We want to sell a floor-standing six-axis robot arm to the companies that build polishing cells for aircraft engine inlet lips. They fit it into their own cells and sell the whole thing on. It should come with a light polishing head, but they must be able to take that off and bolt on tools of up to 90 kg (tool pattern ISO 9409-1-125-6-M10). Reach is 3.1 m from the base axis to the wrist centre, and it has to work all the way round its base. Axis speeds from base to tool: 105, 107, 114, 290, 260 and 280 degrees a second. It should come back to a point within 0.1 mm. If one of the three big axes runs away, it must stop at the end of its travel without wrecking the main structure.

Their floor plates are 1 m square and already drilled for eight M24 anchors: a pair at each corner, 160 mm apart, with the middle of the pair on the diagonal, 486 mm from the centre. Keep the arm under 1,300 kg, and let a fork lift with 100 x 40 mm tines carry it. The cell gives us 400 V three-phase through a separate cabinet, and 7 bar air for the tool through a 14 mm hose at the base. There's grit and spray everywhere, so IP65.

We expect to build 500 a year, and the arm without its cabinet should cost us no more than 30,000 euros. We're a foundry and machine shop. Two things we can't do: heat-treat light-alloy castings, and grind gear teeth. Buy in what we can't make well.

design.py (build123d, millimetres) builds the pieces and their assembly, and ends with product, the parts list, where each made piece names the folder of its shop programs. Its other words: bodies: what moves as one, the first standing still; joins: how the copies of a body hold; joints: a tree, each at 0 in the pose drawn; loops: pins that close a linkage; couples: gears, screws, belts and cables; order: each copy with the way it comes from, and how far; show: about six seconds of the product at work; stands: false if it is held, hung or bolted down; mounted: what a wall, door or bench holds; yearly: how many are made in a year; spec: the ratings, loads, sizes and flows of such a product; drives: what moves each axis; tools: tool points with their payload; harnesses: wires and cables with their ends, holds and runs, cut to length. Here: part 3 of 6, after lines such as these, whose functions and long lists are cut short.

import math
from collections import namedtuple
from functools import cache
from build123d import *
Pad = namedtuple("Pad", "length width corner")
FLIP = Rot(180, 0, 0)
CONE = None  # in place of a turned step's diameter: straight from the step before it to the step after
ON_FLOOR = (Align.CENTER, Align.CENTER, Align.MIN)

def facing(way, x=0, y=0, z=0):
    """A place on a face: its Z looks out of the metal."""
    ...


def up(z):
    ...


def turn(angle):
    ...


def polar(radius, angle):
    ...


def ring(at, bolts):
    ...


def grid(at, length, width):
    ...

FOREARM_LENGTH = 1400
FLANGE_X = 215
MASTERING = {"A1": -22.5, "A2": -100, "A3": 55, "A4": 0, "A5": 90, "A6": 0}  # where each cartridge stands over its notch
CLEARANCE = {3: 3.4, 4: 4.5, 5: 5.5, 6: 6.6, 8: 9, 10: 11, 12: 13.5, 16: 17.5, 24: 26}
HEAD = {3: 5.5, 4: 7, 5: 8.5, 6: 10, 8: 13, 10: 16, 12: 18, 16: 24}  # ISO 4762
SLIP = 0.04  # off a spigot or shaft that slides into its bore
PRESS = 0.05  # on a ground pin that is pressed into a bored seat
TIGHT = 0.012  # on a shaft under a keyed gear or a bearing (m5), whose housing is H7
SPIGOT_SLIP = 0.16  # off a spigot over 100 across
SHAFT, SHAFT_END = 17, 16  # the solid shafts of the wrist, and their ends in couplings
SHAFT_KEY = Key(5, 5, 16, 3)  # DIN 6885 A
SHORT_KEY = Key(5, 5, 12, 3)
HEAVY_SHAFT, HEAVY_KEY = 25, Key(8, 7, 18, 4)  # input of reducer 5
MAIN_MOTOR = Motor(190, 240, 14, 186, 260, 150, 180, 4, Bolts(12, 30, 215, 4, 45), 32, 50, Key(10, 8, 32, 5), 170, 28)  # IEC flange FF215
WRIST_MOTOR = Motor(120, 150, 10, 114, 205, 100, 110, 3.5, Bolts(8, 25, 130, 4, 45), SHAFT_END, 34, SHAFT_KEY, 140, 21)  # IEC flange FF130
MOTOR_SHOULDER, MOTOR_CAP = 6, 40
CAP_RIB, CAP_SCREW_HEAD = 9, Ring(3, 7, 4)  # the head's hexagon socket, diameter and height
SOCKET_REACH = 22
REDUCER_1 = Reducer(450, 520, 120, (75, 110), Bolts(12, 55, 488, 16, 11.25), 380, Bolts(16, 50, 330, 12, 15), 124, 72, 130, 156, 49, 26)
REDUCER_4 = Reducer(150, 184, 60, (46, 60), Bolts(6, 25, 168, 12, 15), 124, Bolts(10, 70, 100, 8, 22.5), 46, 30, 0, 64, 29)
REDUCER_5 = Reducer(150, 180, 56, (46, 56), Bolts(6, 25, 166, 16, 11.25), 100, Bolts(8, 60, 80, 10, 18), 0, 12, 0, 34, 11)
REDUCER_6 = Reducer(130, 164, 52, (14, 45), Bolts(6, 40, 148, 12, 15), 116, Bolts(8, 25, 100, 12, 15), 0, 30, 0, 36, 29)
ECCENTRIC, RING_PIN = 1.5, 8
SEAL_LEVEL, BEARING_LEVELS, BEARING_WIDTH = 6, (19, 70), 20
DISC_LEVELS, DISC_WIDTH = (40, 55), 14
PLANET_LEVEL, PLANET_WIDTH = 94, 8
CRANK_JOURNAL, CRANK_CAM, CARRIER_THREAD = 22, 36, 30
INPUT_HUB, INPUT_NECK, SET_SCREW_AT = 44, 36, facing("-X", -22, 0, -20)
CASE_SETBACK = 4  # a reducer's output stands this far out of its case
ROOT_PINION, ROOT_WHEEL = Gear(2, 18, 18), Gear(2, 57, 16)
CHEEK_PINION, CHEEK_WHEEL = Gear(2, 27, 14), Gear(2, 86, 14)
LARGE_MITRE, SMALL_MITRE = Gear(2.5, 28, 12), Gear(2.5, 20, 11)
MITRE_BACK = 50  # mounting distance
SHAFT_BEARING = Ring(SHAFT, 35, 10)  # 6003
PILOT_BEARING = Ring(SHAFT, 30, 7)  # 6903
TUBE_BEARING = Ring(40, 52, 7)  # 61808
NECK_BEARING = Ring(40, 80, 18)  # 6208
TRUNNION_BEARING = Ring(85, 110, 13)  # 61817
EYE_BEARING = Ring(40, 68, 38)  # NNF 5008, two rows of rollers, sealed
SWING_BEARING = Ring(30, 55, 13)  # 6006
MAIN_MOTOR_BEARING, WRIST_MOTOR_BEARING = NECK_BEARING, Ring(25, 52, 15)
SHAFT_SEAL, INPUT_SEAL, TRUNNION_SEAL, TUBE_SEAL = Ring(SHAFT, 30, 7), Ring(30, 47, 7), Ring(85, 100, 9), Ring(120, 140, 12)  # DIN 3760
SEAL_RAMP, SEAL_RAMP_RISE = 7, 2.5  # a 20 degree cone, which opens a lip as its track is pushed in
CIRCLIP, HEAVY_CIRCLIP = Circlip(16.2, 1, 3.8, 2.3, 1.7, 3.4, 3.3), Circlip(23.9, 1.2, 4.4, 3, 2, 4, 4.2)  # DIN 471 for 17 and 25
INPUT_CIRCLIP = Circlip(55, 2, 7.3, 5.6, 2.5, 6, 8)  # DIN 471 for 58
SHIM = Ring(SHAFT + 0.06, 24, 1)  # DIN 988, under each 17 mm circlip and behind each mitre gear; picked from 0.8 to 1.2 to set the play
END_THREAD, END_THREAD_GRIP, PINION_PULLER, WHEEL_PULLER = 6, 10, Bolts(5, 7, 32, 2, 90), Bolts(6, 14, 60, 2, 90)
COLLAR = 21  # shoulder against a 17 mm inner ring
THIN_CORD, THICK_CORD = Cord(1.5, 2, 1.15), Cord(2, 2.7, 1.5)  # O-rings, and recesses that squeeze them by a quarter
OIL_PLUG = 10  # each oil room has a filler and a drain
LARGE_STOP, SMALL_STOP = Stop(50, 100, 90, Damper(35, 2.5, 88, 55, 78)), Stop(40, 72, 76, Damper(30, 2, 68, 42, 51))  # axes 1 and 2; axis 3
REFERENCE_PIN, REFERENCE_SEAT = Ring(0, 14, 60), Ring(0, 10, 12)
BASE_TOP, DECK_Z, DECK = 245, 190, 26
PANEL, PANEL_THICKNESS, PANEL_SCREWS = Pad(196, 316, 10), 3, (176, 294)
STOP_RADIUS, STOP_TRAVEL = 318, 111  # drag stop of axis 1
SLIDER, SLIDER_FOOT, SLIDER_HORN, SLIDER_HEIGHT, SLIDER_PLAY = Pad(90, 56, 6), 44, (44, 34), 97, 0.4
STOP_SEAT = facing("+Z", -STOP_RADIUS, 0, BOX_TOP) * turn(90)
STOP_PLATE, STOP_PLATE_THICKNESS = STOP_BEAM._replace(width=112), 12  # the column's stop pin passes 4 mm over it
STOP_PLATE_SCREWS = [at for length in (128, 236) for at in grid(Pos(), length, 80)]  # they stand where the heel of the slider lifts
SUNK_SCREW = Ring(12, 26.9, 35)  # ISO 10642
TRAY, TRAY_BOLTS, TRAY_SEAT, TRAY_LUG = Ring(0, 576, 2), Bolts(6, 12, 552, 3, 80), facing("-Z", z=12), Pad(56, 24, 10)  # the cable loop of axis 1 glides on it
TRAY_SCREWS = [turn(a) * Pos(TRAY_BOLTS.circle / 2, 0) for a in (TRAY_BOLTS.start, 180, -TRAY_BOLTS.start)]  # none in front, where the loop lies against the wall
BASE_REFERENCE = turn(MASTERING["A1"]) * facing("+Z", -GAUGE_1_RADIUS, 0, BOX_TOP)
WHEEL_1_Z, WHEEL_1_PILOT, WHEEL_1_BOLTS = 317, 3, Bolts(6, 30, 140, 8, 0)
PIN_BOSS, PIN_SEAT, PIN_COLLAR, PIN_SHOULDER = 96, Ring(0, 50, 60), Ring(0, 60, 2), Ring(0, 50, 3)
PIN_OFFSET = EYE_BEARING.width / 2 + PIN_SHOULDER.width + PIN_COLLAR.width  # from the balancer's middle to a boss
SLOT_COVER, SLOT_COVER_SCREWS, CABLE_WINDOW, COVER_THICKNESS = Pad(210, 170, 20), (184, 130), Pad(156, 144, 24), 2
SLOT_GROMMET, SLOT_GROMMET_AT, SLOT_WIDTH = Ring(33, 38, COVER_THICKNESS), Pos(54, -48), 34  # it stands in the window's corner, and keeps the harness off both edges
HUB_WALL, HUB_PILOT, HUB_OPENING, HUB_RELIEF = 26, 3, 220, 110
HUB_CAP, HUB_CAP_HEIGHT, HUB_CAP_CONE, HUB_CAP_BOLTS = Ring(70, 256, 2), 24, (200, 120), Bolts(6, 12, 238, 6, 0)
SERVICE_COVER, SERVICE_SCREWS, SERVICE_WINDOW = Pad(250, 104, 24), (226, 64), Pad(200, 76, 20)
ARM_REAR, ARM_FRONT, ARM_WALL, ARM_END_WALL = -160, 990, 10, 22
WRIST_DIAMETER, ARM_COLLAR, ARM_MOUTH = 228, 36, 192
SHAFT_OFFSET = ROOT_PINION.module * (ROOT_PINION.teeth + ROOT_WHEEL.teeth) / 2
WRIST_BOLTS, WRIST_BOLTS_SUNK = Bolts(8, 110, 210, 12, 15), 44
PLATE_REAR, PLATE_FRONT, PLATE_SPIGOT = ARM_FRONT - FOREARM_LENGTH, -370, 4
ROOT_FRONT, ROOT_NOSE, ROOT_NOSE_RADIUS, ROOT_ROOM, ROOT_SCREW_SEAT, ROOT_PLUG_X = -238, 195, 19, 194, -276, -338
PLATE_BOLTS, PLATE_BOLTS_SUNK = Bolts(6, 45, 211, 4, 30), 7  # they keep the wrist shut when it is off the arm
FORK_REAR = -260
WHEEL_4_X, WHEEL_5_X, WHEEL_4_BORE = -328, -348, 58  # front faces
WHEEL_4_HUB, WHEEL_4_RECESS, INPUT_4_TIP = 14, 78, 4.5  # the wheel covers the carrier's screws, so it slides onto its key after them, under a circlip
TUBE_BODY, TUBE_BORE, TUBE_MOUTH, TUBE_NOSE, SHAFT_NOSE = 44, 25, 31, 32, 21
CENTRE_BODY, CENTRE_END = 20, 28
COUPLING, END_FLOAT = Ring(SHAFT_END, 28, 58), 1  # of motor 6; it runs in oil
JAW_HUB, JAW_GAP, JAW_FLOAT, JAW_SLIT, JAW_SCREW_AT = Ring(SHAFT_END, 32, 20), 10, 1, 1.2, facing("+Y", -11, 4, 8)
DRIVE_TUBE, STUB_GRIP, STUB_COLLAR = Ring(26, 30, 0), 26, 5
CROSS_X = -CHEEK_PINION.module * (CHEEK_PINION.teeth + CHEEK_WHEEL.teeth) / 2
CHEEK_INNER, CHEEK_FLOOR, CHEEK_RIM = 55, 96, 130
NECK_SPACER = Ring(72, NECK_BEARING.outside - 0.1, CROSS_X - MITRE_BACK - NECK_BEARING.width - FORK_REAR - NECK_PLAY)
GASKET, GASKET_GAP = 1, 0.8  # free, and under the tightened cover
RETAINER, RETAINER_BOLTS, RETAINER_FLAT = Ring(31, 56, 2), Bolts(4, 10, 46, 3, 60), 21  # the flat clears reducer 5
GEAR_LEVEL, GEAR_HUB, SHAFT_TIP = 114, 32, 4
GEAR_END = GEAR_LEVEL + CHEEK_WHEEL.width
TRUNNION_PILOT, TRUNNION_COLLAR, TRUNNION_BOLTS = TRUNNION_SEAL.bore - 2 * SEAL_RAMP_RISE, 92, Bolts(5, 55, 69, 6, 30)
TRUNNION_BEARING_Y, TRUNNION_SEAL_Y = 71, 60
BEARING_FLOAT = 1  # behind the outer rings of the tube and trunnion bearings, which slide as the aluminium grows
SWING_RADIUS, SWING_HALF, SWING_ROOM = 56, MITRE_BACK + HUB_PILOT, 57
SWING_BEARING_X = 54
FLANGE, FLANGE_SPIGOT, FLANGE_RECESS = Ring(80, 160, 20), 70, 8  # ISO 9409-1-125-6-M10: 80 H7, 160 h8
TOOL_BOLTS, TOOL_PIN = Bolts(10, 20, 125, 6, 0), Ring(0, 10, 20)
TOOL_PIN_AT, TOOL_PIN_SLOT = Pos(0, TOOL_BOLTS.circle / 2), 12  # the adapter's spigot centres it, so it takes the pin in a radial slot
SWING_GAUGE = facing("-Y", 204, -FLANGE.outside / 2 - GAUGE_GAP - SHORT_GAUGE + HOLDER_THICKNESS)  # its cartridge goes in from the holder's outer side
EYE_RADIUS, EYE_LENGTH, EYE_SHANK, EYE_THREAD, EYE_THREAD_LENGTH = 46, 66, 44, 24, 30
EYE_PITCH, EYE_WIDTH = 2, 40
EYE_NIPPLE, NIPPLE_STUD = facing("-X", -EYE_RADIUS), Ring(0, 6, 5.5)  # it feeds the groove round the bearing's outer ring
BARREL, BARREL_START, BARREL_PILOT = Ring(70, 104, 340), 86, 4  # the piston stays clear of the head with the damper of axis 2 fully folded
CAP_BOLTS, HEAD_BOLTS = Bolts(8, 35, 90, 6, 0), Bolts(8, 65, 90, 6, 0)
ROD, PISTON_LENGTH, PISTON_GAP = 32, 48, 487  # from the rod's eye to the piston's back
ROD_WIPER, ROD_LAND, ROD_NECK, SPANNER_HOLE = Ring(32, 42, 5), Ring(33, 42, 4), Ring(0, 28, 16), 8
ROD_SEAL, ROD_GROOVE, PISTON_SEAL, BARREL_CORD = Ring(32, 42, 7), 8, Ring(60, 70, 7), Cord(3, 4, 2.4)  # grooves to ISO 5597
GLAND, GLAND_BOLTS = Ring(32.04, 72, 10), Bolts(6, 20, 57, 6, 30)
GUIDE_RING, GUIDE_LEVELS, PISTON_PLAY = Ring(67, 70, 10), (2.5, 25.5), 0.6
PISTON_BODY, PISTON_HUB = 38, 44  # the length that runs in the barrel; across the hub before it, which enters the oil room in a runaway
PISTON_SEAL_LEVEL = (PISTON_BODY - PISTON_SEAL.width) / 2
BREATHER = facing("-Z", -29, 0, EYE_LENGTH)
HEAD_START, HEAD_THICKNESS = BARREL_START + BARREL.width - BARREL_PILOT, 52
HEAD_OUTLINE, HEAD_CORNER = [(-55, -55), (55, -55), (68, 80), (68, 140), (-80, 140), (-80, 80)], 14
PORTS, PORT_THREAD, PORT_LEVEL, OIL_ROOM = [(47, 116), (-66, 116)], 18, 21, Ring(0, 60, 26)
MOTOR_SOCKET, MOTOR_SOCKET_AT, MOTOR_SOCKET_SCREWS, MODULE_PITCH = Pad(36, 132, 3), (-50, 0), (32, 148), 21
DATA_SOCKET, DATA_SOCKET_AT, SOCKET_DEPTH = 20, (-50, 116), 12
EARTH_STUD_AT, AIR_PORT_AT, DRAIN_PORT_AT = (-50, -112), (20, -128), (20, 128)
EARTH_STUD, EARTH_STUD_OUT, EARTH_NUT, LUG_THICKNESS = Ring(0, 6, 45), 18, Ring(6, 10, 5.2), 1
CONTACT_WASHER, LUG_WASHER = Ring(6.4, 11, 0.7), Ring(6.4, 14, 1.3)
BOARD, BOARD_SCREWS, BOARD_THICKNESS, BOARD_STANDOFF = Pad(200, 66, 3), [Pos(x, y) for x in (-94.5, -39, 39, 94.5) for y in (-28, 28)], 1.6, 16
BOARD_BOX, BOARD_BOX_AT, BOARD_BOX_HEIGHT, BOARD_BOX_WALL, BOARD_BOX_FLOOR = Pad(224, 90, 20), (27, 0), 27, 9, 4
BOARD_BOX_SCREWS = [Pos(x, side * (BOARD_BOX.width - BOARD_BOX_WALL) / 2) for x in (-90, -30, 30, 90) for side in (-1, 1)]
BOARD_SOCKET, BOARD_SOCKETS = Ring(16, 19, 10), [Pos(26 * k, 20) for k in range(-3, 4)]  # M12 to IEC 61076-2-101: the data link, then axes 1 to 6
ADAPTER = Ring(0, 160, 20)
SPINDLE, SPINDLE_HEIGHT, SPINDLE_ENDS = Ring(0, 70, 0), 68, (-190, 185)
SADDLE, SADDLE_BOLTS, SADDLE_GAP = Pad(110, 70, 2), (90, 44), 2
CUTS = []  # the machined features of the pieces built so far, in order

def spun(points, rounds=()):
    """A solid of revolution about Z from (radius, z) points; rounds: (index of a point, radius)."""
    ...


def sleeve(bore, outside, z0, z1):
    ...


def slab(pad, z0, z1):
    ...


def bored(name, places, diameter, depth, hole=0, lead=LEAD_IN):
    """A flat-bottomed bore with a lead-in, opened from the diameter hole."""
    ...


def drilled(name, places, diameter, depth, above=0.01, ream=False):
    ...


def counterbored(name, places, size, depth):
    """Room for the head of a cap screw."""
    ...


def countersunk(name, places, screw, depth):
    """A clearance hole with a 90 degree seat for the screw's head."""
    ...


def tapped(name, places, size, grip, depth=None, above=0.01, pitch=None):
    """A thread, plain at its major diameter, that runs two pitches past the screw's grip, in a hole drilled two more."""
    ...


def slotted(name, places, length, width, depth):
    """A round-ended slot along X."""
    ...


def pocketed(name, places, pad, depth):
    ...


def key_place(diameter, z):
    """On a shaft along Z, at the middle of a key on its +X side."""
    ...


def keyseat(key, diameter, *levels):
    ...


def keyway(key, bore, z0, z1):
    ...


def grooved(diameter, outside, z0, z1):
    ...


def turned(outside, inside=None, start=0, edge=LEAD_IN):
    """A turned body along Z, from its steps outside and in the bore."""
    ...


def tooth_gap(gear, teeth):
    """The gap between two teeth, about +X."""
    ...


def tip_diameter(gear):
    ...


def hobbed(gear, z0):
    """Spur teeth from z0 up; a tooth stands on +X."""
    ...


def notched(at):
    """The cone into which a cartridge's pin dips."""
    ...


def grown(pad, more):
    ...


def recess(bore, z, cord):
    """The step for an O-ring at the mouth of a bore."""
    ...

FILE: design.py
def make_bearing_plate():
    rear, front = PLATE_REAR - PLATE_SPIGOT, PLATE_FRONT + PLATE_SPIGOT
    with BuildPart() as plate:
        turned([(ARM_MOUTH - SPIGOT_SLIP, PLATE_REAR), (WRIST_DIAMETER, PLATE_FRONT), (ROOT_ROOM - SPIGOT_SLIP, front)],
               [recess(WRIST_MOTOR.spigot, rear, THIN_CORD), (WRIST_MOTOR.spigot, PLATE_REAR), (TUBE_BEARING.outside - 4, front - TUBE_BEARING.width - BEARING_FLOAT), (TUBE_BEARING.outside, front)], start=rear)
        drilled("wrist screws", ring(up(PLATE_FRONT), WRIST_BOLTS), CLEARANCE[8], PLATE_FRONT - PLATE_REAR + 1)
        drilled("plate screws", ring(facing("-Z", z=PLATE_REAR), PLATE_BOLTS), CLEARANCE[PLATE_BOLTS.size], PLATE_FRONT - PLATE_REAR + 1)
        counterbored("their heads", ring(facing("-Z", z=PLATE_REAR), PLATE_BOLTS), PLATE_BOLTS.size, PLATE_BOLTS_SUNK)
        for face in (up(front), facing("-Z", z=rear)):
            bored("pinion bearings", [face * Pos(x, 0) for x in (-SHAFT_OFFSET, SHAFT_OFFSET)], SHAFT_BEARING.outside, SHAFT_BEARING.width)
        bored("pinion seals", [Pos(x, 0, front - SHAFT_BEARING.width) for x in (-SHAFT_OFFSET, SHAFT_OFFSET)], SHAFT_SEAL.outside, front - rear - 2 * SHAFT_BEARING.width + 1)
        tapped("motor screws", ring(facing("-Z", z=rear), WRIST_MOTOR.bolts), 8, 16)
    return plate.part


def keyed_wheel(gear, bore, key, hub=(), start=0, puller=None):
    """A spur wheel with a keyway; its teeth follow the steps of its hub."""
    teeth = hub[-1][1] if hub else start
    with BuildPart() as wheel:
        turned([*hub, (tip_diameter(gear), teeth + gear.width)], [(bore, teeth + gear.width)], start=start)
        if puller:
            tapped("puller threads", ring(up(teeth + gear.width), puller), puller.size, puller.length)
        keyway(key, bore, start, teeth + gear.width)
        hobbed(gear, teeth)
    return wheel.part


def make_wheel_a4():
    front = FORK_REAR - WHEEL_4_X
    back = front + ROOT_WHEEL.width
    with BuildPart() as wheel:
        turned([(tip_diameter(ROOT_WHEEL), back)], [(WHEEL_4_BORE, front + WHEEL_4_HUB), (WHEEL_4_RECESS, back)], start=front)
        keyway(SHORT_KEY, WHEEL_4_BORE, front, back)
        hobbed(ROOT_WHEEL, front)
    return wheel.part


def make_tube_wheel():
    return keyed_wheel(ROOT_WHEEL, TUBE_BEARING.bore - TIGHT, SHORT_KEY, [(TUBE_BEARING.outside - 4, WHEEL_5_X - ROOT_WHEEL.width)], PLATE_FRONT + PLATE_SPIGOT)


def cheek_gear(gear, puller):
    return keyed_wheel(gear, SHAFT, SHAFT_KEY, [(GEAR_HUB - 6, CHEEK_FLOOR + 4), (GEAR_HUB, GEAR_LEVEL)], CHEEK_FLOOR, puller)


def make_cheek_pinion():
    return cheek_gear(CHEEK_PINION, PINION_PULLER)


def make_cheek_wheel_a6():
    return cheek_gear(CHEEK_WHEEL, WHEEL_PULLER)


def make_cheek_wheel_a5():
    return keyed_wheel(CHEEK_WHEEL, HEAVY_SHAFT - TIGHT, HEAVY_KEY, [(GEAR_HUB + 12, GEAR_LEVEL)], MITRE_BACK + REDUCER_5.length + 1, WHEEL_PULLER)


PINION_CLIP, CROSS_CLIP = PLATE_REAR - PLATE_SPIGOT - SHIM.width - CIRCLIP.width, GEAR_END + SHIM.width
PINION_SHOULDER = PLATE_REAR - PLATE_SPIGOT - WRIST_MOTOR.flange - 2  # its coupling lies behind the flange of motor 6


def pinion_shaft(wheel_x):
    rear, teeth = PLATE_REAR - PLATE_SPIGOT, wheel_x - ROOT_WHEEL.width - 1
    with BuildPart() as shaft:
        turned([(SHAFT_END - SLIP / 2, PINION_SHOULDER), (SHAFT - SLIP, rear), (SHAFT + TIGHT, PLATE_FRONT + PLATE_SPIGOT), (COLLAR, teeth), (tip_diameter(ROOT_PINION), teeth + ROOT_PINION.width)],
               start=PINION_SHOULDER - JAW_HUB.width)
        grooved(CIRCLIP.bore, SHAFT, PINION_CLIP - 0.1, PINION_CLIP + CIRCLIP.width)
        keyseat(SHORT_KEY, SHAFT_END, PINION_SHOULDER - JAW_HUB.width / 2)
        hobbed(ROOT_PINION, teeth)
    return shaft.part


def make_pinion_shaft_a4():
    return pinion_shaft(WHEEL_4_X)


def make_pinion_shaft_a5():
    return pinion_shaft(WHEEL_5_X)


TUBE_KEYS = (WHEEL_5_X - ROOT_WHEEL.width / 2, CROSS_X - (TUBE_NOSE + MITRE_BACK) / 2)
MITRE_KEY = (SHAFT_NOSE + MITRE_BACK) / 2
CENTRE_SHOULDER = PLATE_REAR - PLATE_SPIGOT + MOTOR_SHOULDER + COUPLING.width + END_FLOAT
CENTRE_KEYS = (CENTRE_SHOULDER - CENTRE_END / 2, CROSS_X - MITRE_KEY)
CROSS_KEYS = (MITRE_KEY, GEAR_LEVEL)
# a drive shaft's shoulders, along the forearm
DRIVE_REAR = ARM_REAR + WRIST_MOTOR.reach + JAW_GAP + JAW_HUB.width
DRIVE_FRONT = FOREARM_LENGTH + PINION_SHOULDER - JAW_GAP - 2 * JAW_HUB.width


def make_hollow_shaft():
    back, nose = CROSS_X - MITRE_BACK, CROSS_X - TUBE_NOSE
    with BuildPart() as tube:
        turned([(TUBE_BEARING.bore + TIGHT, WHEEL_5_X), (TUBE_BODY, back - NECK_BEARING.width), (NECK_BEARING.bore + TIGHT, nose)],
               [(TUBE_MOUTH, CENTRE_SHOULDER + 4), (TUBE_BORE, back - PILOT_BEARING.width), (PILOT_BEARING.outside + SLIP / 2, nose)], start=PLATE_FRONT + PLATE_SPIGOT - TUBE_BEARING.width)
        keyseat(SHORT_KEY, TUBE_BEARING.bore, *TUBE_KEYS)
    return tube.part


def make_centre_shaft():
    with BuildPart() as shaft:
        turned([(SHAFT_END - SLIP / 2, CENTRE_SHOULDER), (CENTRE_BODY, CROSS_X - MITRE_BACK - PILOT_BEARING.width), (SHAFT + TIGHT, CROSS_X - SHAFT_NOSE)], start=CENTRE_SHOULDER - CENTRE_END)
        for diameter, z in zip((SHAFT_END, SHAFT), CENTRE_KEYS):
            keyseat(SHAFT_KEY, diameter, z)
    return shaft.part


def make_neck_spacer():
    with BuildPart() as spacer:
        turned([(NECK_SPACER.outside, NECK_SPACER.width)], [(NECK_SPACER.bore, NECK_SPACER.width)])
    return spacer.part


def make_cross_shaft():
    with BuildPart() as shaft:
        turned([(SHAFT - SLIP, MITRE_BACK - SHIM.width), (SHAFT + TIGHT, MITRE_BACK + SHAFT_BEARING.width), (COLLAR, CHEEK_FLOOR - SHAFT_BEARING.width), (SHAFT + TIGHT, GEAR_END),
                (SHAFT - SLIP, GEAR_END + SHAFT_TIP)], start=SHAFT_NOSE)
        grooved(CIRCLIP.bore, SHAFT, CROSS_CLIP, CROSS_CLIP + CIRCLIP.width + 0.1)
        keyseat(SHAFT_KEY, SHAFT, *CROSS_KEYS)
        tapped("end thread", up(GEAR_END + SHAFT_TIP), END_THREAD, END_THREAD_GRIP)
    return shaft.part


def make_trunnion():
    ramp = SWING_HALF + 1
    with BuildPart() as trunnion:
        turned([(TRUNNION_PILOT - SLIP, ramp), (CONE, ramp + SEAL_RAMP), (TRUNNION_BEARING.bore + TIGHT, TRUNNION_BEARING_Y + TRUNNION_BEARING.width), (TRUNNION_COLLAR, CHEEK_FLOOR)],
               [(SHAFT_BEARING.outside, MITRE_BACK + SHAFT_BEARING.width), (RETAINER.bore, CHEEK_FLOOR - SHAFT_BEARING.width), (SHAFT_BEARING.outside, CHEEK_FLOOR)], start=MITRE_BACK)
        drilled("screw holes", ring(up(CHEEK_FLOOR), TRUNNION_BOLTS), CLEARANCE[5], CHEEK_FLOOR - MITRE_BACK + 1)
    return trunnion.part


def make_coupling():
    with BuildPart() as coupling:
        turned([(COUPLING.outside, COUPLING.width)], [(COUPLING.bore, COUPLING.width)])
        keyway(SHAFT_KEY, COUPLING.bore, 0, COUPLING.width)
    return coupling.part


def make_drive_stub():
    with BuildPart() as stub:
        turned([(DRIVE_TUBE.bore - 0.1, -STUB_COLLAR), (DRIVE_TUBE.outside, 0), (SHAFT_END - SLIP / 2, JAW_HUB.width)], start=-STUB_COLLAR - STUB_GRIP)
        keyseat(SHORT_KEY, SHAFT_END, JAW_HUB.width / 2)
    return stub.part


def make_drive_tube():
    with BuildPart() as tube:
        with BuildSketch(Plane.XY.offset(DRIVE_REAR + STUB_COLLAR)):
            Circle(DRIVE_TUBE.outside / 2)
            Circle(DRIVE_TUBE.bore / 2, mode=Mode.SUBTRACT)
        extrude(amount=DRIVE_FRONT - DRIVE_REAR - 2 * STUB_COLLAR)
    return tube.part


def make_tool_flange():
    bolts = REDUCER_6.output_bolts
    with BuildPart() as flange:
        turned([(FLANGE_SPIGOT - SLIP / 2, -FLANGE.width), (FLANGE.outside, 0)], [(FLANGE_SPIGOT - 20, -FLANGE_RECESS), (FLANGE.bore, 0)], start=-FLANGE.width - HUB_PILOT)
        drilled("reducer screws", ring(Pos(), bolts), CLEARANCE[bolts.size], FLANGE.width + 1)
        counterbored("their heads", ring(Pos(), bolts), bolts.size, bolts.size + 1)
        tapped("tool screws", ring(Pos(), TOOL_BOLTS), TOOL_BOLTS.size, FLANGE.width + 1)
        drilled("locating pin", TOOL_PIN_AT, TOOL_PIN.outside, 12, ream=True)
        notched(turn(-MASTERING["A6"]) * facing("+Y", 0, FLANGE.outside / 2, SWING_GAUGE.position.X - FLANGE_X))
    return flange.part


# ================================================================ balancer
def threaded(size, tip, shoulder):
    """An outside thread with its relief at the shoulder."""
    relief = math.copysign(2 * EYE_PITCH, tip - shoulder)
    grooved(size - 3, size - 1, *sorted((shoulder, shoulder + relief)))
    CUTS.append(dict(kind="screw", name="thread", places=[], size=size, pitch=EYE_PITCH, tip=tip, shoulder=shoulder))


def make_balancer_barrel():
    with BuildPart() as barrel:
        turned([(BARREL.outside - SPIGOT_SLIP, BARREL.width)], [(BARREL.bore, BARREL.width - BARREL_CORD.depth), (BARREL.bore + 2 * BARREL_CORD.width, BARREL.width)])
        tapped("cap screws", ring(FLIP, CAP_BOLTS), CAP_BOLTS.size, 15)
        tapped("head screws", ring(up(BARREL.width), HEAD_BOLTS), HEAD_BOLTS.size, 17)
    return barrel.part


def make_balancer_cap():
    with BuildPart() as cap:
        turned([(EYE_THREAD, EYE_LENGTH), (BARREL.outside, BARREL_START), (BARREL.bore - SLIP, BARREL_START + BARREL_PILOT)], start=EYE_LENGTH - EYE_THREAD_LENGTH, edge=1.5)
        threaded(EYE_THREAD, EYE_LENGTH - EYE_THREAD_LENGTH, EYE_LENGTH)
        drilled("screw holes", ring(up(BARREL_START), CAP_BOLTS), CLEARANCE[8], BARREL_START - EYE_LENGTH + 1)
        tapped("breather", BREATHER, 5, 5, depth=BARREL_START + BARREL_PILOT - EYE_LENGTH + 1)
    return cap.part


GAUGE_PORT = facing("+Y", 0, HEAD_OUTLINE[3][1], PORT_LEVEL)
VALVE_PORT = facing("+X", HEAD_OUTLINE[3][0], PORTS[0][1], PORT_LEVEL)
BURST_PORT = facing("+Z", -24, PORTS[0][1], HEAD_THICKNESS)
ROD_SEAL_LEVEL = OIL_ROOM.width + ROD_LAND.width


def head_outline():
    with BuildSketch() as outline:
        Polygon(*HEAD_OUTLINE, align=None)
        fillet(outline.vertices().group_by(Axis.Y)[0], 3 * HEAD_CORNER)
        fillet(outline.vertices().filter_by_position(Axis.Y, HEAD_OUTLINE[2][1] - 1, math.inf), HEAD_CORNER)
    return outline.face()


def make_balancer_head():
    with BuildPart() as head:
        extrude(head_outline(), amount=HEAD_THICKNESS, dir=(0, 0, 1))
        bored("barrel pilot", FLIP, BARREL.outside, BARREL_PILOT)
        bored("oil room", up(BARREL_PILOT) * FLIP, OIL_ROOM.outside, OIL_ROOM.width - BARREL_PILOT)
        bored("rod seal and gland", up(HEAD_THICKNESS), ROD_SEAL.outside, HEAD_THICKNESS - ROD_SEAL_LEVEL)
        bored("land before the seal", up(OIL_ROOM.width) * FLIP, ROD_LAND.bore, ROD_LAND.width + 0.5, lead=0)
        tapped("gland screws", ring(up(HEAD_THICKNESS), GLAND_BOLTS), GLAND_BOLTS.size, GLAND_BOLTS.length - GLAND.width)
        tapped("bursting disc", BURST_PORT, 12, 12, depth=HEAD_THICKNESS - PORT_LEVEL, pitch=1.5)
        drilled("screw holes", ring(up(BARREL_PILOT) * FLIP, HEAD_BOLTS), CLEARANCE[8], HEAD_THICKNESS - BARREL_PILOT + 0.5)
        tapped("accumulator ports", [facing("-Z", *at) for at in PORTS], PORT_THREAD, 12, depth=OIL_ROOM.width, pitch=1.5)
        tapped("gauge way", GAUGE_PORT, OIL_PLUG, 10, depth=GAUGE_PORT.position.Y - OIL_ROOM.outside / 2 + 2, pitch=1)
        tapped("filling way", VALVE_PORT, 12, 16, depth=VALVE_PORT.position.X - PORTS[1][0] - 4, pitch=1.5)
    return head.part


def make_rod_gland():
    """It guides the rod, closes the groove of the seal and carries the wiper."""
    with BuildPart() as gland:
        turned([(ROD_SEAL.outside - SLIP, 0), (GLAND.outside, GLAND.width)], [(GLAND.bore, GLAND.width - ROD_WIPER.width), (ROD_WIPER.outside, GLAND.width)], start=ROD_SEAL_LEVEL + ROD_GROOVE - HEAD_THICKNESS)
        drilled("screw holes", ring(up(GLAND.width), GLAND_BOLTS), CLEARANCE[GLAND_BOLTS.size], GLAND.width + 1)
    return gland.part


def make_piston():
    with BuildPart() as piston:
        turned([(BARREL.bore - PISTON_PLAY, PISTON_BODY), (PISTON_HUB, PISTON_LENGTH)])
        grooved(PISTON_SEAL.bore, BARREL.bore, PISTON_SEAL_LEVEL, PISTON_SEAL_LEVEL + PISTON_SEAL.width)
        for z in GUIDE_LEVELS:
            grooved(GUIDE_RING.bore, BARREL.bore, z, z + GUIDE_RING.width)
        tapped("rod thread", up(PISTON_LENGTH), EYE_THREAD, EYE_THREAD_LENGTH, pitch=EYE_PITCH)  # blind, so that no oil passes
    return piston.part


ROD_LENGTH = PISTON_GAP - PISTON_LENGTH - EYE_LENGTH  # between its shoulders


def make_piston_rod():
    with BuildPart() as rod:
        turned([(EYE_THREAD, 0), (ROD - SLIP, ROD_LENGTH - ROD_NECK.width), (ROD_NECK.outside, ROD_LENGTH), (EYE_THREAD, ROD_LENGTH + EYE_THREAD_LENGTH)], start=-EYE_THREAD_LENGTH, edge=1.5)
        threaded(EYE_THREAD, -EYE_THREAD_LENGTH, 0)
        threaded(EYE_THREAD, ROD_LENGTH + EYE_THREAD_LENGTH, ROD_LENGTH)
        drilled("spanner hole", facing("+Y", 0, ROD_NECK.outside / 2, ROD_LENGTH - ROD_NECK.width / 2), SPANNER_HOLE, ROD_NECK.outside + 1)  # under the lips of seal and wiper as they pass
    return rod.part


def eye_outline():
    with BuildSketch() as outline:
        Circle(EYE_RADIUS)
        Rectangle(EYE_LENGTH, EYE_SHANK, align=(Align.MIN, Align.CENTER))
        fillet(outline.vertices().filter_by_position(Axis.X, 1, EYE_RADIUS), 20)
    return outline.face()


def make_balancer_eye():
    with BuildPart() as eye:
        extrude(eye_outline(), amount=EYE_WIDTH / 2, both=True)
        bored("bearing seat", up(EYE_WIDTH / 2), EYE_BEARING.outside - 2 * TIGHT, EYE_WIDTH + 0.5)  # N7
        tapped("grease nipple", EYE_NIPPLE, NIPPLE_STUD.outside, NIPPLE_STUD.width, depth=EYE_RADIUS - EYE_BEARING.outside / 2 + 1)
        tapped("rod thread", facing("+X", EYE_LENGTH), EYE_THREAD, EYE_THREAD_LENGTH + 3 * EYE_PITCH, pitch=EYE_PITCH)  # through, into the side of the seat that the pull leaves unloaded
    return eye.part


PIN_END = PIN_OFFSET + EYE_BEARING.width / 2 - 0.3  # short, so that the keeper clamps the inner ring


def make_balancer_pin():
    with BuildPart() as pin:
        turned([(PIN_SEAT.outside + PRESS, 0), (PIN_COLLAR.outside, PIN_COLLAR.width), (PIN_SHOULDER.outside, PIN_COLLAR.width + PIN_SHOULDER.width), (EYE_BEARING.bore - SLIP / 2, PIN_END)], start=-PIN_SEAT.width, edge=1)
        tapped("keeper screw", up(PIN_END), 16, 22)
    return pin.part


# ================================================================ sheet metal
def screwed_plate(pad, thickness, screws, openings=()):
    """A flat cover with four screw holes; openings: sketches."""
    with BuildPart() as plate:
        with BuildSketch():
            RectangleRounded(*pad)
            with GridLocations(*screws, 2, 2):
                Circle(CLEARANCE[6] / 2, mode=Mode.SUBTRACT)
            for opening in openings:
                add(opening, mode=Mode.SUBTRACT)
        extrude(amount=thickness)
    return plate.part


def stop_plate_blank():
    with BuildPart() as blank:
        with BuildSketch():
            RectangleRounded(*STOP_PLATE)
            SlotOverall(SLIDER_HORN[0] + 2 * (STOP_TRAVEL + LARGE_STOP.damper.stroke), SLIDER_HORN[1] + 2, mode=Mode.SUBTRACT)
            with Locations(STOP_SEAT.inverse() * BASE_REFERENCE):
                Circle(REFERENCE_PIN.outside / 2 + 1, mode=Mode.SUBTRACT)
        extrude(amount=STOP_PLATE_THICKNESS)
    return blank.part


def make_stop_plate():
    with BuildPart() as plate:
        add(stop_plate_blank())
        countersunk("screw holes", [at * up(STOP_PLATE_THICKNESS) for at in STOP_PLATE_SCREWS], SUNK_SCREW, STOP_PLATE_THICKNESS + 1)
    return plate.part


def make_cable_tray():
    with BuildPart() as tray:
        with BuildSketch():
            Circle(TRAY.outside / 2)
            with Locations(TRAY_SCREWS):
                Circle(CLEARANCE[TRAY_BOLTS.size] / 2, mode=Mode.SUBTRACT)
        extrude(amount=TRAY.width)
    return tray.part


def make_service_cover():
    return screwed_plate(SERVICE_COVER, COVER_THICKNESS, SERVICE_SCREWS)


def make_slot_cover():
    with BuildSketch() as openings:
        with Locations(SLOT_GROMMET_AT):  # the harness slides in from below
            Circle(SLOT_GROMMET.outside / 2)
            Rectangle(SLOT_WIDTH, SLOT_COVER.width, align=(Align.CENTER, Align.MAX))
    return screwed_plate(SLOT_COVER, COVER_THICKNESS, SLOT_COVER_SCREWS, openings.faces())


def make_connector_panel():
    with BuildSketch() as openings:
        with Locations(MOTOR_SOCKET_AT):
            RectangleRounded(*grown(MOTOR_SOCKET, 0.5))
            with GridLocations(*MOTOR_SOCKET_SCREWS, 2, 2):
                Circle(CLEARANCE[4] / 2)
        with Locations(DATA_SOCKET_AT, AIR_PORT_AT, DRAIN_PORT_AT):
            Circle(DATA_SOCKET / 2 + 0.2)
        with Locations(EARTH_STUD_AT):
            Circle(CLEARANCE[6] / 2)
        with Locations(*(Pos(*BOARD_BOX_AT) * turn(90) * at for at in BOARD_BOX_SCREWS)):
            Circle(CLEARANCE[4] / 2)
    return screwed_plate(PANEL, PANEL_THICKNESS, PANEL_SCREWS, openings.faces())


def make_bearing_retainer():
    with BuildPart() as retainer:
        with BuildSketch():
            Circle(RETAINER.outside / 2)
            Circle(RETAINER.bore / 2, mode=Mode.SUBTRACT)
            with Locations((RETAINER_FLAT, 0)):
                Rectangle(RETAINER.outside, RETAINER.outside, align=(Align.MIN, Align.CENTER), mode=Mode.SUBTRACT)
            with PolarLocations(RETAINER_BOLTS.circle / 2, RETAINER_BOLTS.count, RETAINER_BOLTS.start):
                Circle(CLEARANCE[RETAINER_BOLTS.size] / 2, mode=Mode.SUBTRACT)
        extrude(amount=RETAINER.width)
    return retainer.part


HUB_CAP_LINE = [(HUB_CAP.bore / 2, 0), (HUB_CAP_CONE[1] / 2, 0), (HUB_CAP_CONE[0] / 2, HUB_CAP_HEIGHT), (HUB_CAP.outside / 2, HUB_CAP_HEIGHT)]  # its inside, from the crown to the rim


def make_hub_cap():
    wall = HUB_CAP.width
    shift = wall * math.tan(math.atan2(2 * HUB_CAP_HEIGHT, HUB_CAP_CONE[0] - HUB_CAP_CONE[1]) / 2)
    with BuildPart() as cap:
        add(spun(HUB_CAP_LINE + [(r + shift * (k in (1, 2)), z - wall) for k, (r, z) in enumerate(HUB_CAP_LINE)][::-1]))
        drilled("screw holes", ring(up(HUB_CAP_HEIGHT), HUB_CAP_BOLTS), CLEARANCE[6], wall + 1)
    return cap.part


# ================================================================ resolver converter, in a sealed box behind the panel
def board_box_outline():
    with BuildSketch() as outline:
        RectangleRounded(*BOARD_BOX)
    return outline.face()


def make_board_box():
    """Its rim lies on z = 0."""
    top = up(BOARD_BOX_HEIGHT)
    with BuildPart() as box:
        extrude(board_box_outline(), amount=BOARD_BOX_HEIGHT)
        pocketed("room", FLIP, grown(BOARD_BOX, -BOARD_BOX_WALL), BOARD_BOX_HEIGHT - BOARD_BOX_FLOOR)
        tapped("panel screws", [at * FLIP for at in BOARD_BOX_SCREWS], 4, 9)
        drilled("socket holes", [top * at for at in BOARD_SOCKETS], BOARD_SOCKET.bore + 0.5, BOARD_BOX_FLOOR + 1)
        tapped("standoffs", [top * at for at in BOARD_SCREWS], 3, BOARD_BOX_FLOOR)  # their studs are set with sealant
    return box.part


def make_box_gasket():
    with BuildPart() as gasket:
        with BuildSketch():
            RectangleRounded(*BOARD_BOX)
            RectangleRounded(*grown(BOARD_BOX, -BOARD_BOX_WALL), mode=Mode.SUBTRACT)
            with Locations(*BOARD_BOX_SCREWS):
                Circle(CLEARANCE[4] / 2, mode=Mode.SUBTRACT)
        extrude(amount=GASKET)
    return gasket.part


def make_resolver_board():
    with BuildPart() as board:
        with BuildSketch():
            RectangleRounded(*BOARD)
            with Locations(*BOARD_SCREWS):
                Circle(1.6, mode=Mode.SUBTRACT)
        extrude(amount=BOARD_THICKNESS)
    return board.part


# ================================================================ polishing head
def make_tool_adapter():
    top = up(ADAPTER.width)
    with BuildPart() as adapter:
        turned([(FLANGE.bore - SLIP, 0), (ADAPTER.outside, ADAPTER.width)], start=2 - FLANGE_RECESS)  # ISO 9409-1-125-6-M10
        drilled("flange screws", ring(top, TOOL_BOLTS), CLEARANCE[10], ADAPTER.width + 1)
        counterbored("their heads", ring(top, TOOL_BOLTS), 10, 11)
        tapped("saddle screws", grid(top, *SADDLE_BOLTS), 8, ADAPTER.width + 1)
        slotted("locating pin", top * TOOL_PIN_AT * turn(90), TOOL_PIN_SLOT, TOOL_PIN.outside, ADAPTER.width + 1)
    return adapter.part


SADDLE_HEIGHT = SPINDLE_HEIGHT - ADAPTER.width


def saddle_outline():
    with BuildSketch() as outline:
        with Locations((0, SADDLE_GAP / 2)):
            RectangleRounded(SADDLE.length, SADDLE_HEIGHT - SADDLE_GAP / 2, SADDLE.corner, align=(Align.CENTER, Align.MIN))
        Circle(SPINDLE.outside / 2, mode=Mode.SUBTRACT)
    return outline.face()


def make_spindle_saddle():
    with BuildPart() as saddle:
        extrude(saddle_outline(), amount=SADDLE.width / 2, both=True)
        drilled("screw holes", grid(facing("+Y", 0, SADDLE_HEIGHT), *SADDLE_BOLTS), CLEARANCE[8], SADDLE_HEIGHT)
    return saddle.part


# ================================================================ bought: servo motors; the flange lies on z = 0, the shaft points to -Z
def motor_levels(motor):
    """Where the winding starts and ends, and where the brake, the rear bearing and the cap start."""
    bearing, cap = motor_bearing(motor), motor.length - MOTOR_CAP
    rear = cap - bearing.width
    return bearing.width + 10, rear - 38, rear - 32, rear, cap


def motor_bearing(motor):
    return MAIN_MOTOR_BEARING if motor is MAIN_MOTOR else WRIST_MOTOR_BEARING


def make_motor_stator(motor):
    start, end, brake, rear, cap = motor_levels(motor)
    bearing, room = motor_bearing(motor), motor.body / 2 - 7
    with BuildPart() as stator:
        with BuildSketch() as flange:
            Rectangle(motor.square, motor.square)
            Circle(motor.corners / 2, mode=Mode.INTERSECT)
            fillet(flange.vertices(), motor.square / 10)
            with Locations(*ring(Pos(), motor.bolts)):
                Circle(CLEARANCE[motor.bolts.size] / 2, mode=Mode.SUBTRACT)
        extrude(amount=motor.flange)
        with BuildSketch(Plane.XY.offset(motor.flange)) as frame:
            RegularPolygon(motor.body / 2, 8, major_radius=False, rotation=22.5)
            fillet(frame.vertices(), 8)
        extrude(amount=cap - motor.flange)
        add(sleeve(0, motor.spigot - SPIGOT_SLIP, -motor.pilot, 0))
        for z in (start + 16, end):  # seams of the end shields
            add(sleeve(motor.body - 3, 2 * motor.body, z, z + 1.5), mode=Mode.SUBTRACT)
        seat, bore = bearing.outside / 2, 0.6 * room
        add(spun([(0, -5), (bearing.bore / 2 + 0.3, -5), (bearing.bore / 2 + 0.3, 2), (seat - 3, 2), (seat - 3, 3), (seat, 3), (seat, start - 4), (bore, start - 4), (bore, end), (room, end), (room, rear),
                  (seat, rear), (seat, cap), (0, cap)]), mode=Mode.SUBTRACT)
    return stator.part


def make_motor_rotor(motor):
    start, end, brake, rear, cap = motor_levels(motor)
    journal, room = motor_bearing(motor).bore, motor.body - 14
    with BuildPart() as rotor:
        turned([(motor.shaft - SLIP / 2, -MOTOR_SHOULDER), (journal, start), (0.6 * room - 2, end), (journal, cap + 2), (16, cap + 24)], start=-motor.reach)
        add(sleeve(0, 0.7 * room, brake + 5.3, brake + 9.7))  # brake disc
        add(key_place(motor.shaft, -(motor.reach + MOTOR_SHOULDER) / 2) * seated(motor.key))
        if motor is MAIN_MOTOR:
            add(sleeve(0, 12, -motor.reach, 26 - motor.reach), mode=Mode.SUBTRACT)  # DIN 332 centre thread
    return rotor.part


def make_motor_brake(motor):
    start, end, brake, rear, cap = motor_levels(motor)
    room = motor.body - 14
    with BuildPart() as magnet:
        add(sleeve(motor_bearing(motor).outside - 6, room, brake, rear))
        add(sleeve(0, 0.7 * room + 4, brake + 5, brake + 10), mode=Mode.SUBTRACT)
    return magnet.part


def make_motor_cap(motor):
    start, r = motor.length - MOTOR_CAP, motor.cap / 2
    with BuildPart() as cap:
        add(spun([(r - 3, start), (r + 4, start), (r, motor.length), (0, motor.length), (0, motor.length - 4), (r - 5, motor.length - 4)], [(2, 14), (5, 10)]))
        # four ribs with the heads of the cap's screws
        ribs, seat = PolarLocations(r + 2, 4, 45), motor.length - CAP_SCREW_HEAD.width - 1
        with BuildSketch(Plane.XY.offset(start)):
            with Locations(*ribs):
                Circle(CAP_RIB / 2)
        extrude(amount=seat - start)
        with BuildSketch(Plane.XY.offset(seat)):
            with Locations(*ribs):
                Circle(CAP_SCREW_HEAD.outside / 2)
                RegularPolygon(CAP_SCREW_HEAD.bore / 2, 6, major_radius=False, mode=Mode.SUBTRACT)
        extrude(amount=CAP_SCREW_HEAD.width)
    return cap.part


def make_resolver():
    with BuildPart() as resolver:
        turned([(88, 4), (52, 24)], [(49, 3), (17, 24)])
    return resolver.part


def socket_mouths(motor):
    """Power and resolver socket, on the turnable block."""
    return [facing("+X", SOCKET_REACH, side * (motor.plug / 2 + 6), motor.plug / 2 + 4) for side in (1, -1)]


def make_motor_sockets(motor):
    with BuildPart() as block:
        add(slab(Pad(motor.plug + 4, 2 * motor.plug + 14, 4), 0, 5))
        for mouth in socket_mouths(motor):
            add(mouth * spun([(0, -SOCKET_REACH - 12), (motor.plug / 2 - 1, -SOCKET_REACH - 12), (motor.plug / 2 - 1, 0), (0, 0)], [(1, 6)]))
            add(Pos(0, mouth.position.Y) * sleeve(0, motor.plug - 6, 0, mouth.position.Z))
    return block.part


# ================================================================ bought: cycloidal reducers; the output face lies on z = 0, the input is at +Z
def pin_circle(reducer):
    return reducer.output / 2 + 4


def input_race(reducer, z, play=0):
    """The collar by which the input runs in the carrier."""
    return sleeve(reducer.sun - 3, reducer.sun + 8 + play, z + 1 - play, z + 8 + play)

def make_reducer_case(reducer):
    with BuildPart() as case:
        steps = [(reducer.body - SPIGOT_SLIP, reducer.flange[0]), (reducer.rim, reducer.flange[1]), (reducer.body - SPIGOT_SLIP, reducer.length)]
        seat = reducer.output + 2 * reducer.race
        bore = [(seat, DISC_LEVELS[0] - 1), (2 * pin_circle(reducer) + 1, BEARING_LEVELS[1]), (seat, reducer.length)] if reducer.cranks else [(reducer.output + 0.1, reducer.length)]
        turned(steps[: 2 + (reducer.length > reducer.flange[1])], bore, start=CASE_SETBACK)
        with Locations(*ring(up(reducer.flange[0]), reducer.case_bolts)):
            Cylinder(CLEARANCE[reducer.case_bolts.size] / 2, reducer.length, align=ON_FLOOR, mode=Mode.SUBTRACT)
        if reducer.cranks:
            with Locations(up(DISC_LEVELS[0])), PolarLocations(pin_circle(reducer), reducer.pins):
                Cylinder(RING_PIN / 2, 2 * DISC_WIDTH + 1, align=ON_FLOOR)
    return case.part


def make_main_carrier(reducer):
    """Output flange and hold flange, joined by three posts through the discs."""
    with BuildPart() as carrier:
        turned([(reducer.output - SPIGOT_SLIP, CASE_SETBACK), (reducer.output, DISC_LEVELS[0] - 1)])
        add(sleeve(0, reducer.output, BEARING_LEVELS[1], PLANET_LEVEL - 2))
        with Locations(up(DISC_LEVELS[0] - 1)), PolarLocations(reducer.cranks, 3, 60):
            Cylinder(CRANK_CAM / 2 - ECCENTRIC - 0.5, BEARING_LEVELS[1] - DISC_LEVELS[0] + 1, align=ON_FLOOR)
        with Locations(up(BEARING_LEVELS[0])), PolarLocations(reducer.cranks, 3):
            Cylinder(CRANK_JOURNAL / 2 + 0.03, reducer.length, align=ON_FLOOR, mode=Mode.SUBTRACT)
        with Locations(*ring(Pos(), reducer.output_bolts)):
            Cylinder(reducer.output_bolts.size / 2, CARRIER_THREAD, align=ON_FLOOR, mode=Mode.SUBTRACT)
        if reducer.bore:
            add(sleeve(0, reducer.bore, 0, reducer.length), mode=Mode.SUBTRACT)
            add([sleeve(0, reducer.sun + 0.04, PLANET_LEVEL - 16.1, reducer.length), input_race(reducer, PLANET_LEVEL - 16, 0.1)], mode=Mode.SUBTRACT)
    return carrier.part


def make_crank(reducer):
    """An eccentric shaft with its planet wheel."""
    with BuildPart() as crank:
        add(sleeve(0, CRANK_JOURNAL, BEARING_LEVELS[0] + 0.1, PLANET_LEVEL))
        add(sleeve(0, 2 * reducer.cranks - reducer.sun - 0.6, PLANET_LEVEL, PLANET_LEVEL + PLANET_WIDTH))
        for side, z in zip((1, -1), (DISC_LEVELS[0] - 0.9, DISC_LEVELS[1])):
            add(Pos(side * ECCENTRIC, 0) * sleeve(0, CRANK_CAM - 0.06, z, z + DISC_WIDTH + 0.9))
    return crank.part


def make_cycloid_disc(reducer):
    """One lobe fewer than the ring has pins."""
    pins, lobes, radius = reducer.pins, reducer.pins - 1, pin_circle(reducer)
    rim = []
    for t in (360 * k / (8 * lobes) for k in range(8 * lobes)):
        pin, swing = Vector(*polar(radius, t)), Vector(*polar(ECCENTRIC, pins * t))
        rim.append(pin - swing - (pin - swing * pins).normalized() * (RING_PIN / 2 + 0.25))
    with BuildPart() as disc:
        with BuildSketch():
            with BuildLine():
                Spline(*rim, periodic=True)
            make_face()
            with PolarLocations(reducer.cranks, 6):
                Circle(CRANK_CAM / 2, mode=Mode.SUBTRACT)
            Circle(max(reducer.bore / 2 + 6, 16), mode=Mode.SUBTRACT)
        extrude(amount=DISC_WIDTH)
    return disc.part


def make_input_sleeve_a1():
    top = WHEEL_1_Z - DECK_Z
    with BuildPart() as sun:
        turned([(REDUCER_1.sun - SLIP, top)], [(REDUCER_1.bore, top)], start=PLANET_LEVEL - 16)
        add(input_race(REDUCER_1, PLANET_LEVEL - 16))
        with Locations(*ring(up(top - 15), WHEEL_1_BOLTS)):
            Cylinder(WHEEL_1_BOLTS.size / 2, 15, align=ON_FLOOR, mode=Mode.SUBTRACT)
    return sun.part


def make_input_pinion(reducer, motor_gap):
    """Sits on the motor's shaft, in the motor's frame."""
    tip = PLANET_LEVEL - reducer.flange[1] - motor_gap
    neck, hub = -MAIN_MOTOR.reach - 4, 3 - MAIN_MOTOR.reach
    with BuildPart() as pinion:
        turned([(reducer.sun, tip + PLANET_WIDTH + 2), (INPUT_SEAL.bore, neck), (INPUT_NECK, hub), (INPUT_HUB, -MOTOR_SHOULDER)], start=tip)
        add([sleeve(0, MAIN_MOTOR.shaft, -MAIN_MOTOR.reach - 0.5, 0), SET_SCREW_AT * sleeve(0, 6, -8, 1)], mode=Mode.SUBTRACT)
        keyway(MAIN_MOTOR.key, MAIN_MOTOR.shaft, hub + 2, 0)
    return pinion.part


def make_wrist_carrier(reducer):
    bolts = reducer.output_bolts
    with BuildPart() as carrier:
        turned([(reducer.output - SLIP, CASE_SETBACK), (reducer.output, reducer.length)])
        add([sleeve(0, reducer.sun + 0.08, 7.9, reducer.length), input_race(reducer, 8, 0.1)], mode=Mode.SUBTRACT)
        if reducer.bore:
            add(sleeve(0, reducer.bore, 0, reducer.length), mode=Mode.SUBTRACT)
        if reducer is REDUCER_6:
            add([at * sleeve(0, bolts.size, 0, CARRIER_THREAD) for at in ring(Pos(), bolts)], mode=Mode.SUBTRACT)
            bored("flange pilot", FLIP, FLANGE_SPIGOT, HUB_PILOT + 1)
        else:
            drilled("through screws", ring(up(reducer.length), bolts), CLEARANCE[bolts.size], reducer.length)
            counterbored("their heads", ring(up(reducer.length), bolts), bolts.size, bolts.size + 1)
    return carrier.part


INPUT_4_KEY, INPUT_4_CLIP = FORK_REAR - WHEEL_4_X + WHEEL_4_HUB / 2, FORK_REAR - WHEEL_4_X + WHEEL_4_HUB
INPUT_5_KEY = (REDUCER_5.length + 1 + GEAR_END - MITRE_BACK) / 2
APEX_6 = FLANGE_X - FLANGE.width  # the wrist centre, seen from reducer 6


def make_input_shaft_a4():
    seat, end = FORK_REAR - WHEEL_4_X, INPUT_4_CLIP + INPUT_4_TIP
    with BuildPart() as shaft:
        turned([(REDUCER_4.sun, seat), (WHEEL_4_BORE - SLIP / 2, end)], [(REDUCER_4.bore, end)], start=8)
        add(input_race(REDUCER_4, 8))
        grooved(INPUT_CIRCLIP.bore, WHEEL_4_BORE, INPUT_4_CLIP, INPUT_4_CLIP + INPUT_CIRCLIP.width + 0.15)
        keyseat(SHORT_KEY, WHEEL_4_BORE, INPUT_4_KEY)
    return shaft.part


def make_input_shaft_a5():
    end = GEAR_END - MITRE_BACK
    with BuildPart() as shaft:
        turned([(REDUCER_5.sun, REDUCER_5.length + 1), (HEAVY_SHAFT, end + SHAFT_TIP)], start=8)
        add(input_race(REDUCER_5, 8))
        grooved(HEAVY_CIRCLIP.bore, HEAVY_SHAFT, end, end + HEAVY_CIRCLIP.width + 0.1)
        keyseat(HEAVY_KEY, HEAVY_SHAFT, INPUT_5_KEY)
        tapped("end thread", up(end + SHAFT_TIP), END_THREAD, END_THREAD_GRIP)
    return shaft.part


def make_input_shaft_a6():
    with BuildPart() as shaft:
        turned([(REDUCER_6.sun, APEX_6 - SWING_BEARING_X - SWING_BEARING.width), (SWING_BEARING.bore - SLIP / 2, APEX_6 - MITRE_BACK), (SHAFT - SLIP, APEX_6 - SHAFT_NOSE)], start=8)
        add(input_race(REDUCER_6, 8))
        keyseat(SHAFT_KEY, SHAFT, APEX_6 - MITRE_KEY)
    return shaft.part


# ================================================================ bought: standard parts
def make_mitre_gear(gear, bore):
    """A straight mitre gear; the apex of its cones is the origin, and a tooth stands on +X."""
    cone, back = gear.module * gear.teeth / math.sqrt(2), MITRE_BACK - SHIM.width
    toe = 1 - gear.width / cone
    on_cone = lambda scale, height: ((cone + height) * scale / math.sqrt(2), (cone - height) * scale / math.sqrt(2))
    heel, inner, hub = on_cone(1, -2.2 * gear.module), on_cone(toe, -1.6 * gear.module), bore / 2 + 5.5
    front = TUBE_NOSE if gear is LARGE_MITRE else SHAFT_NOSE
    with BuildPart() as mitre:
        add(spun([(bore / 2, front), (inner[0], front), inner, on_cone(toe, gear.module), on_cone(1, gear.module), heel, (hub, heel[1]), (hub, back - 2), (bore / 2 + 3.2, back), (bore / 2, back)]))
        back_cone = Plane(origin=(0, 0, cone * math.sqrt(2)), x_dir=(1, 0, -1), z_dir=(1, 0, 1)) * tooth_gap(gear, gear.teeth * math.sqrt(2))
        gap = Solid.make_loft([back_cone.outer_wire().scale(f, about=(0, 0, 0)) for f in (toe - 0.03, 1.05)], ruled=True)
        add([turn(360 * (k + 0.5) / gear.teeth) * gap for k in range(gear.teeth)], mode=Mode.SUBTRACT)
        keyway(SHAFT_KEY, bore, 0, MITRE_BACK)
    return mitre.part


def sectors(count, start, bore, z0, z1):
    """The jaws of a coupling's hub, or the legs of its spider."""
    with BuildPart() as sector:
        with BuildSketch(Plane.XZ):
            Polygon((bore / 2, z0), (JAW_HUB.outside / 2 - 0.6, z0), (JAW_HUB.outside / 2 - 0.6, z1), (bore / 2, z1), align=None)
        revolve(axis=Axis.Z, revolution_arc=30)
    return [turn(start - 15 + 360 * k / count) * sector.part for k in range(count)]


def make_jaw_hub():
    with BuildPart() as hub:
        turned([(JAW_HUB.outside, JAW_HUB.width)], [(JAW_HUB.bore, JAW_HUB.width)])
        add(sectors(3, 0, JAW_HUB.bore + 2, JAW_HUB.width, JAW_HUB.width + JAW_GAP - JAW_FLOAT))
        keyway(SHAFT_KEY, JAW_HUB.bore, 0, JAW_HUB.width + JAW_GAP)
        Box(JAW_HUB.outside, JAW_SLIT, JAW_HUB.width, align=(Align.MAX, Align.CENTER, Align.MIN), mode=Mode.SUBTRACT)
        add([JAW_SCREW_AT * sleeve(0, *step) for step in ((HEAD[3] + 0.5, 0, 12), (CLEARANCE[3], -4, 0), (3, -20, -4))], mode=Mode.SUBTRACT)
    return hub.part


def make_spider():
    with BuildPart() as spider:
        add(sleeve(8, JAW_HUB.bore + 1, JAW_FLOAT, JAW_GAP - JAW_FLOAT))
        add(sectors(6, 30, JAW_HUB.bore, JAW_FLOAT, JAW_GAP - JAW_FLOAT))
    return spider.part


@cache
def make_screw(size, length):
    """ISO 4762."""
    r, head = size / 2, HEAD[size] / 2
    with BuildPart() as screw:
        add(spun([(0, -length), (r - 0.5, -length), (r, 0.5 - length), (r, 0), (head, 0), (head, 0.9 * size), (head - 0.1 * size, size), (0, size)]))
        with BuildSketch(Plane.XY.offset(size)):
            RegularPolygon(0.4 * size, 6, major_radius=False)
        extrude(amount=-0.55 * size, mode=Mode.SUBTRACT)
    return screw.part


def hexagon(flats, z0, z1):
    with BuildPart() as prism:
        with BuildSketch(Plane.XY.offset(z0)):
            RegularPolygon(flats / 2, 6, major_radius=False)
        extrude(amount=z1 - z0)
    return prism.part


def make_sunk_screw(size):
    """ISO 10642."""
    r, head = size.bore / 2, size.outside / 2
    with BuildPart() as screw:
        add(spun([(0, -size.width), (r - 1.2, -size.width), (r, 1.2 - size.width), (r, r - head), (head, 0), (0, 0)]))
        add(hexagon(8, -4.5, 0), mode=Mode.SUBTRACT)
    return screw.part


def make_nut(size, flats, height):
    with BuildPart() as nut:
        add(hexagon(flats, 0, height))
        Cylinder(size / 2, height, align=ON_FLOOR, mode=Mode.SUBTRACT)
    return nut.part


def make_earth_stud():
    with BuildPart() as stud:
        turned([(EARTH_STUD.outside, 0)], start=-EARTH_STUD.width)
    return stud.part


def make_lug_nut():
    """A nut on a captive conical washer, which is drawn pressed flat."""
    with BuildPart() as nut:
        add([make_ring(LUG_WASHER), up(LUG_WASHER.width) * make_nut(*EARTH_NUT)])
    return nut.part


def make_contact_washer():
    with BuildPart() as washer:
        add(make_ring(CONTACT_WASHER))
        with PolarLocations(CONTACT_WASHER.outside / 2, 12):
            Box(2.4, 1, 3 * CONTACT_WASHER.width, mode=Mode.SUBTRACT)
    return washer.part


def make_post(size, flats, height, stud):
    with BuildPart() as post:
        add(hexagon(flats, 0, height))
        add(sleeve(0, size, -stud, 0))
        add(sleeve(0, size, height - 2 * size - 1, height), mode=Mode.SUBTRACT)
    return post.part


@cache
def make_key(key):
    with BuildPart() as bar:
        with BuildSketch():
            SlotOverall(key.length, key.width)
        extrude(amount=key.height)
        chamfer(bar.edges().filter_by(Plane.XY), 0.3)
    return bar.part


def seated(key):
    return up(-key.sunk) * make_key(key)


def make_circlip(clip):
    inner, across = clip.bore / 2, (clip.gap + clip.wide) / 2
    with BuildPart() as circlip:
        with BuildSketch() as flat:
            with Locations((0, 0.2 * clip.band)):
                Circle(inner + 0.8 * clip.band)
            with Locations((-across, -0.6 * inner), (across, -0.6 * inner)):
                Rectangle(clip.wide, inner + clip.lug, align=(Align.CENTER, Align.MAX))
            Circle(inner + clip.lug, mode=Mode.INTERSECT)
            Circle(inner, mode=Mode.SUBTRACT)
            Rectangle(clip.gap, inner + 2 * clip.lug, align=(Align.CENTER, Align.MAX), mode=Mode.SUBTRACT)
            fillet(flat.vertices(), 0.15 * clip.band)
            down = math.sqrt((inner + clip.lug - clip.hole) ** 2 - across**2)
            with Locations((-across, -down), (across, -down)):
                Circle(clip.hole / 2, mode=Mode.SUBTRACT)
        extrude(amount=clip.width)
    return circlip.part


def make_ring(size):
    with BuildPart() as plain:
        Cylinder(size.outside / 2, size.width, align=ON_FLOOR)
        if size.bore:
            Cylinder(size.bore / 2, size.width, align=ON_FLOOR, mode=Mode.SUBTRACT)
    return plain.part


def race_diameter(bearing):
    return bearing.bore + 0.32 * (bearing.outside - bearing.bore)


def ball_track(bearing, play=0):
    section = (bearing.outside - bearing.bore) / 2
    return up(bearing.width / 2) * Solid.make_torus(bearing.bore / 2 + section / 2, 0.3 * section + play)


def make_inner_ring(bearing):
    with BuildPart() as inner:
        add(sleeve(bearing.bore, race_diameter(bearing), 0, bearing.width))
        add(ball_track(bearing, 0.03), mode=Mode.SUBTRACT)
    return inner.part
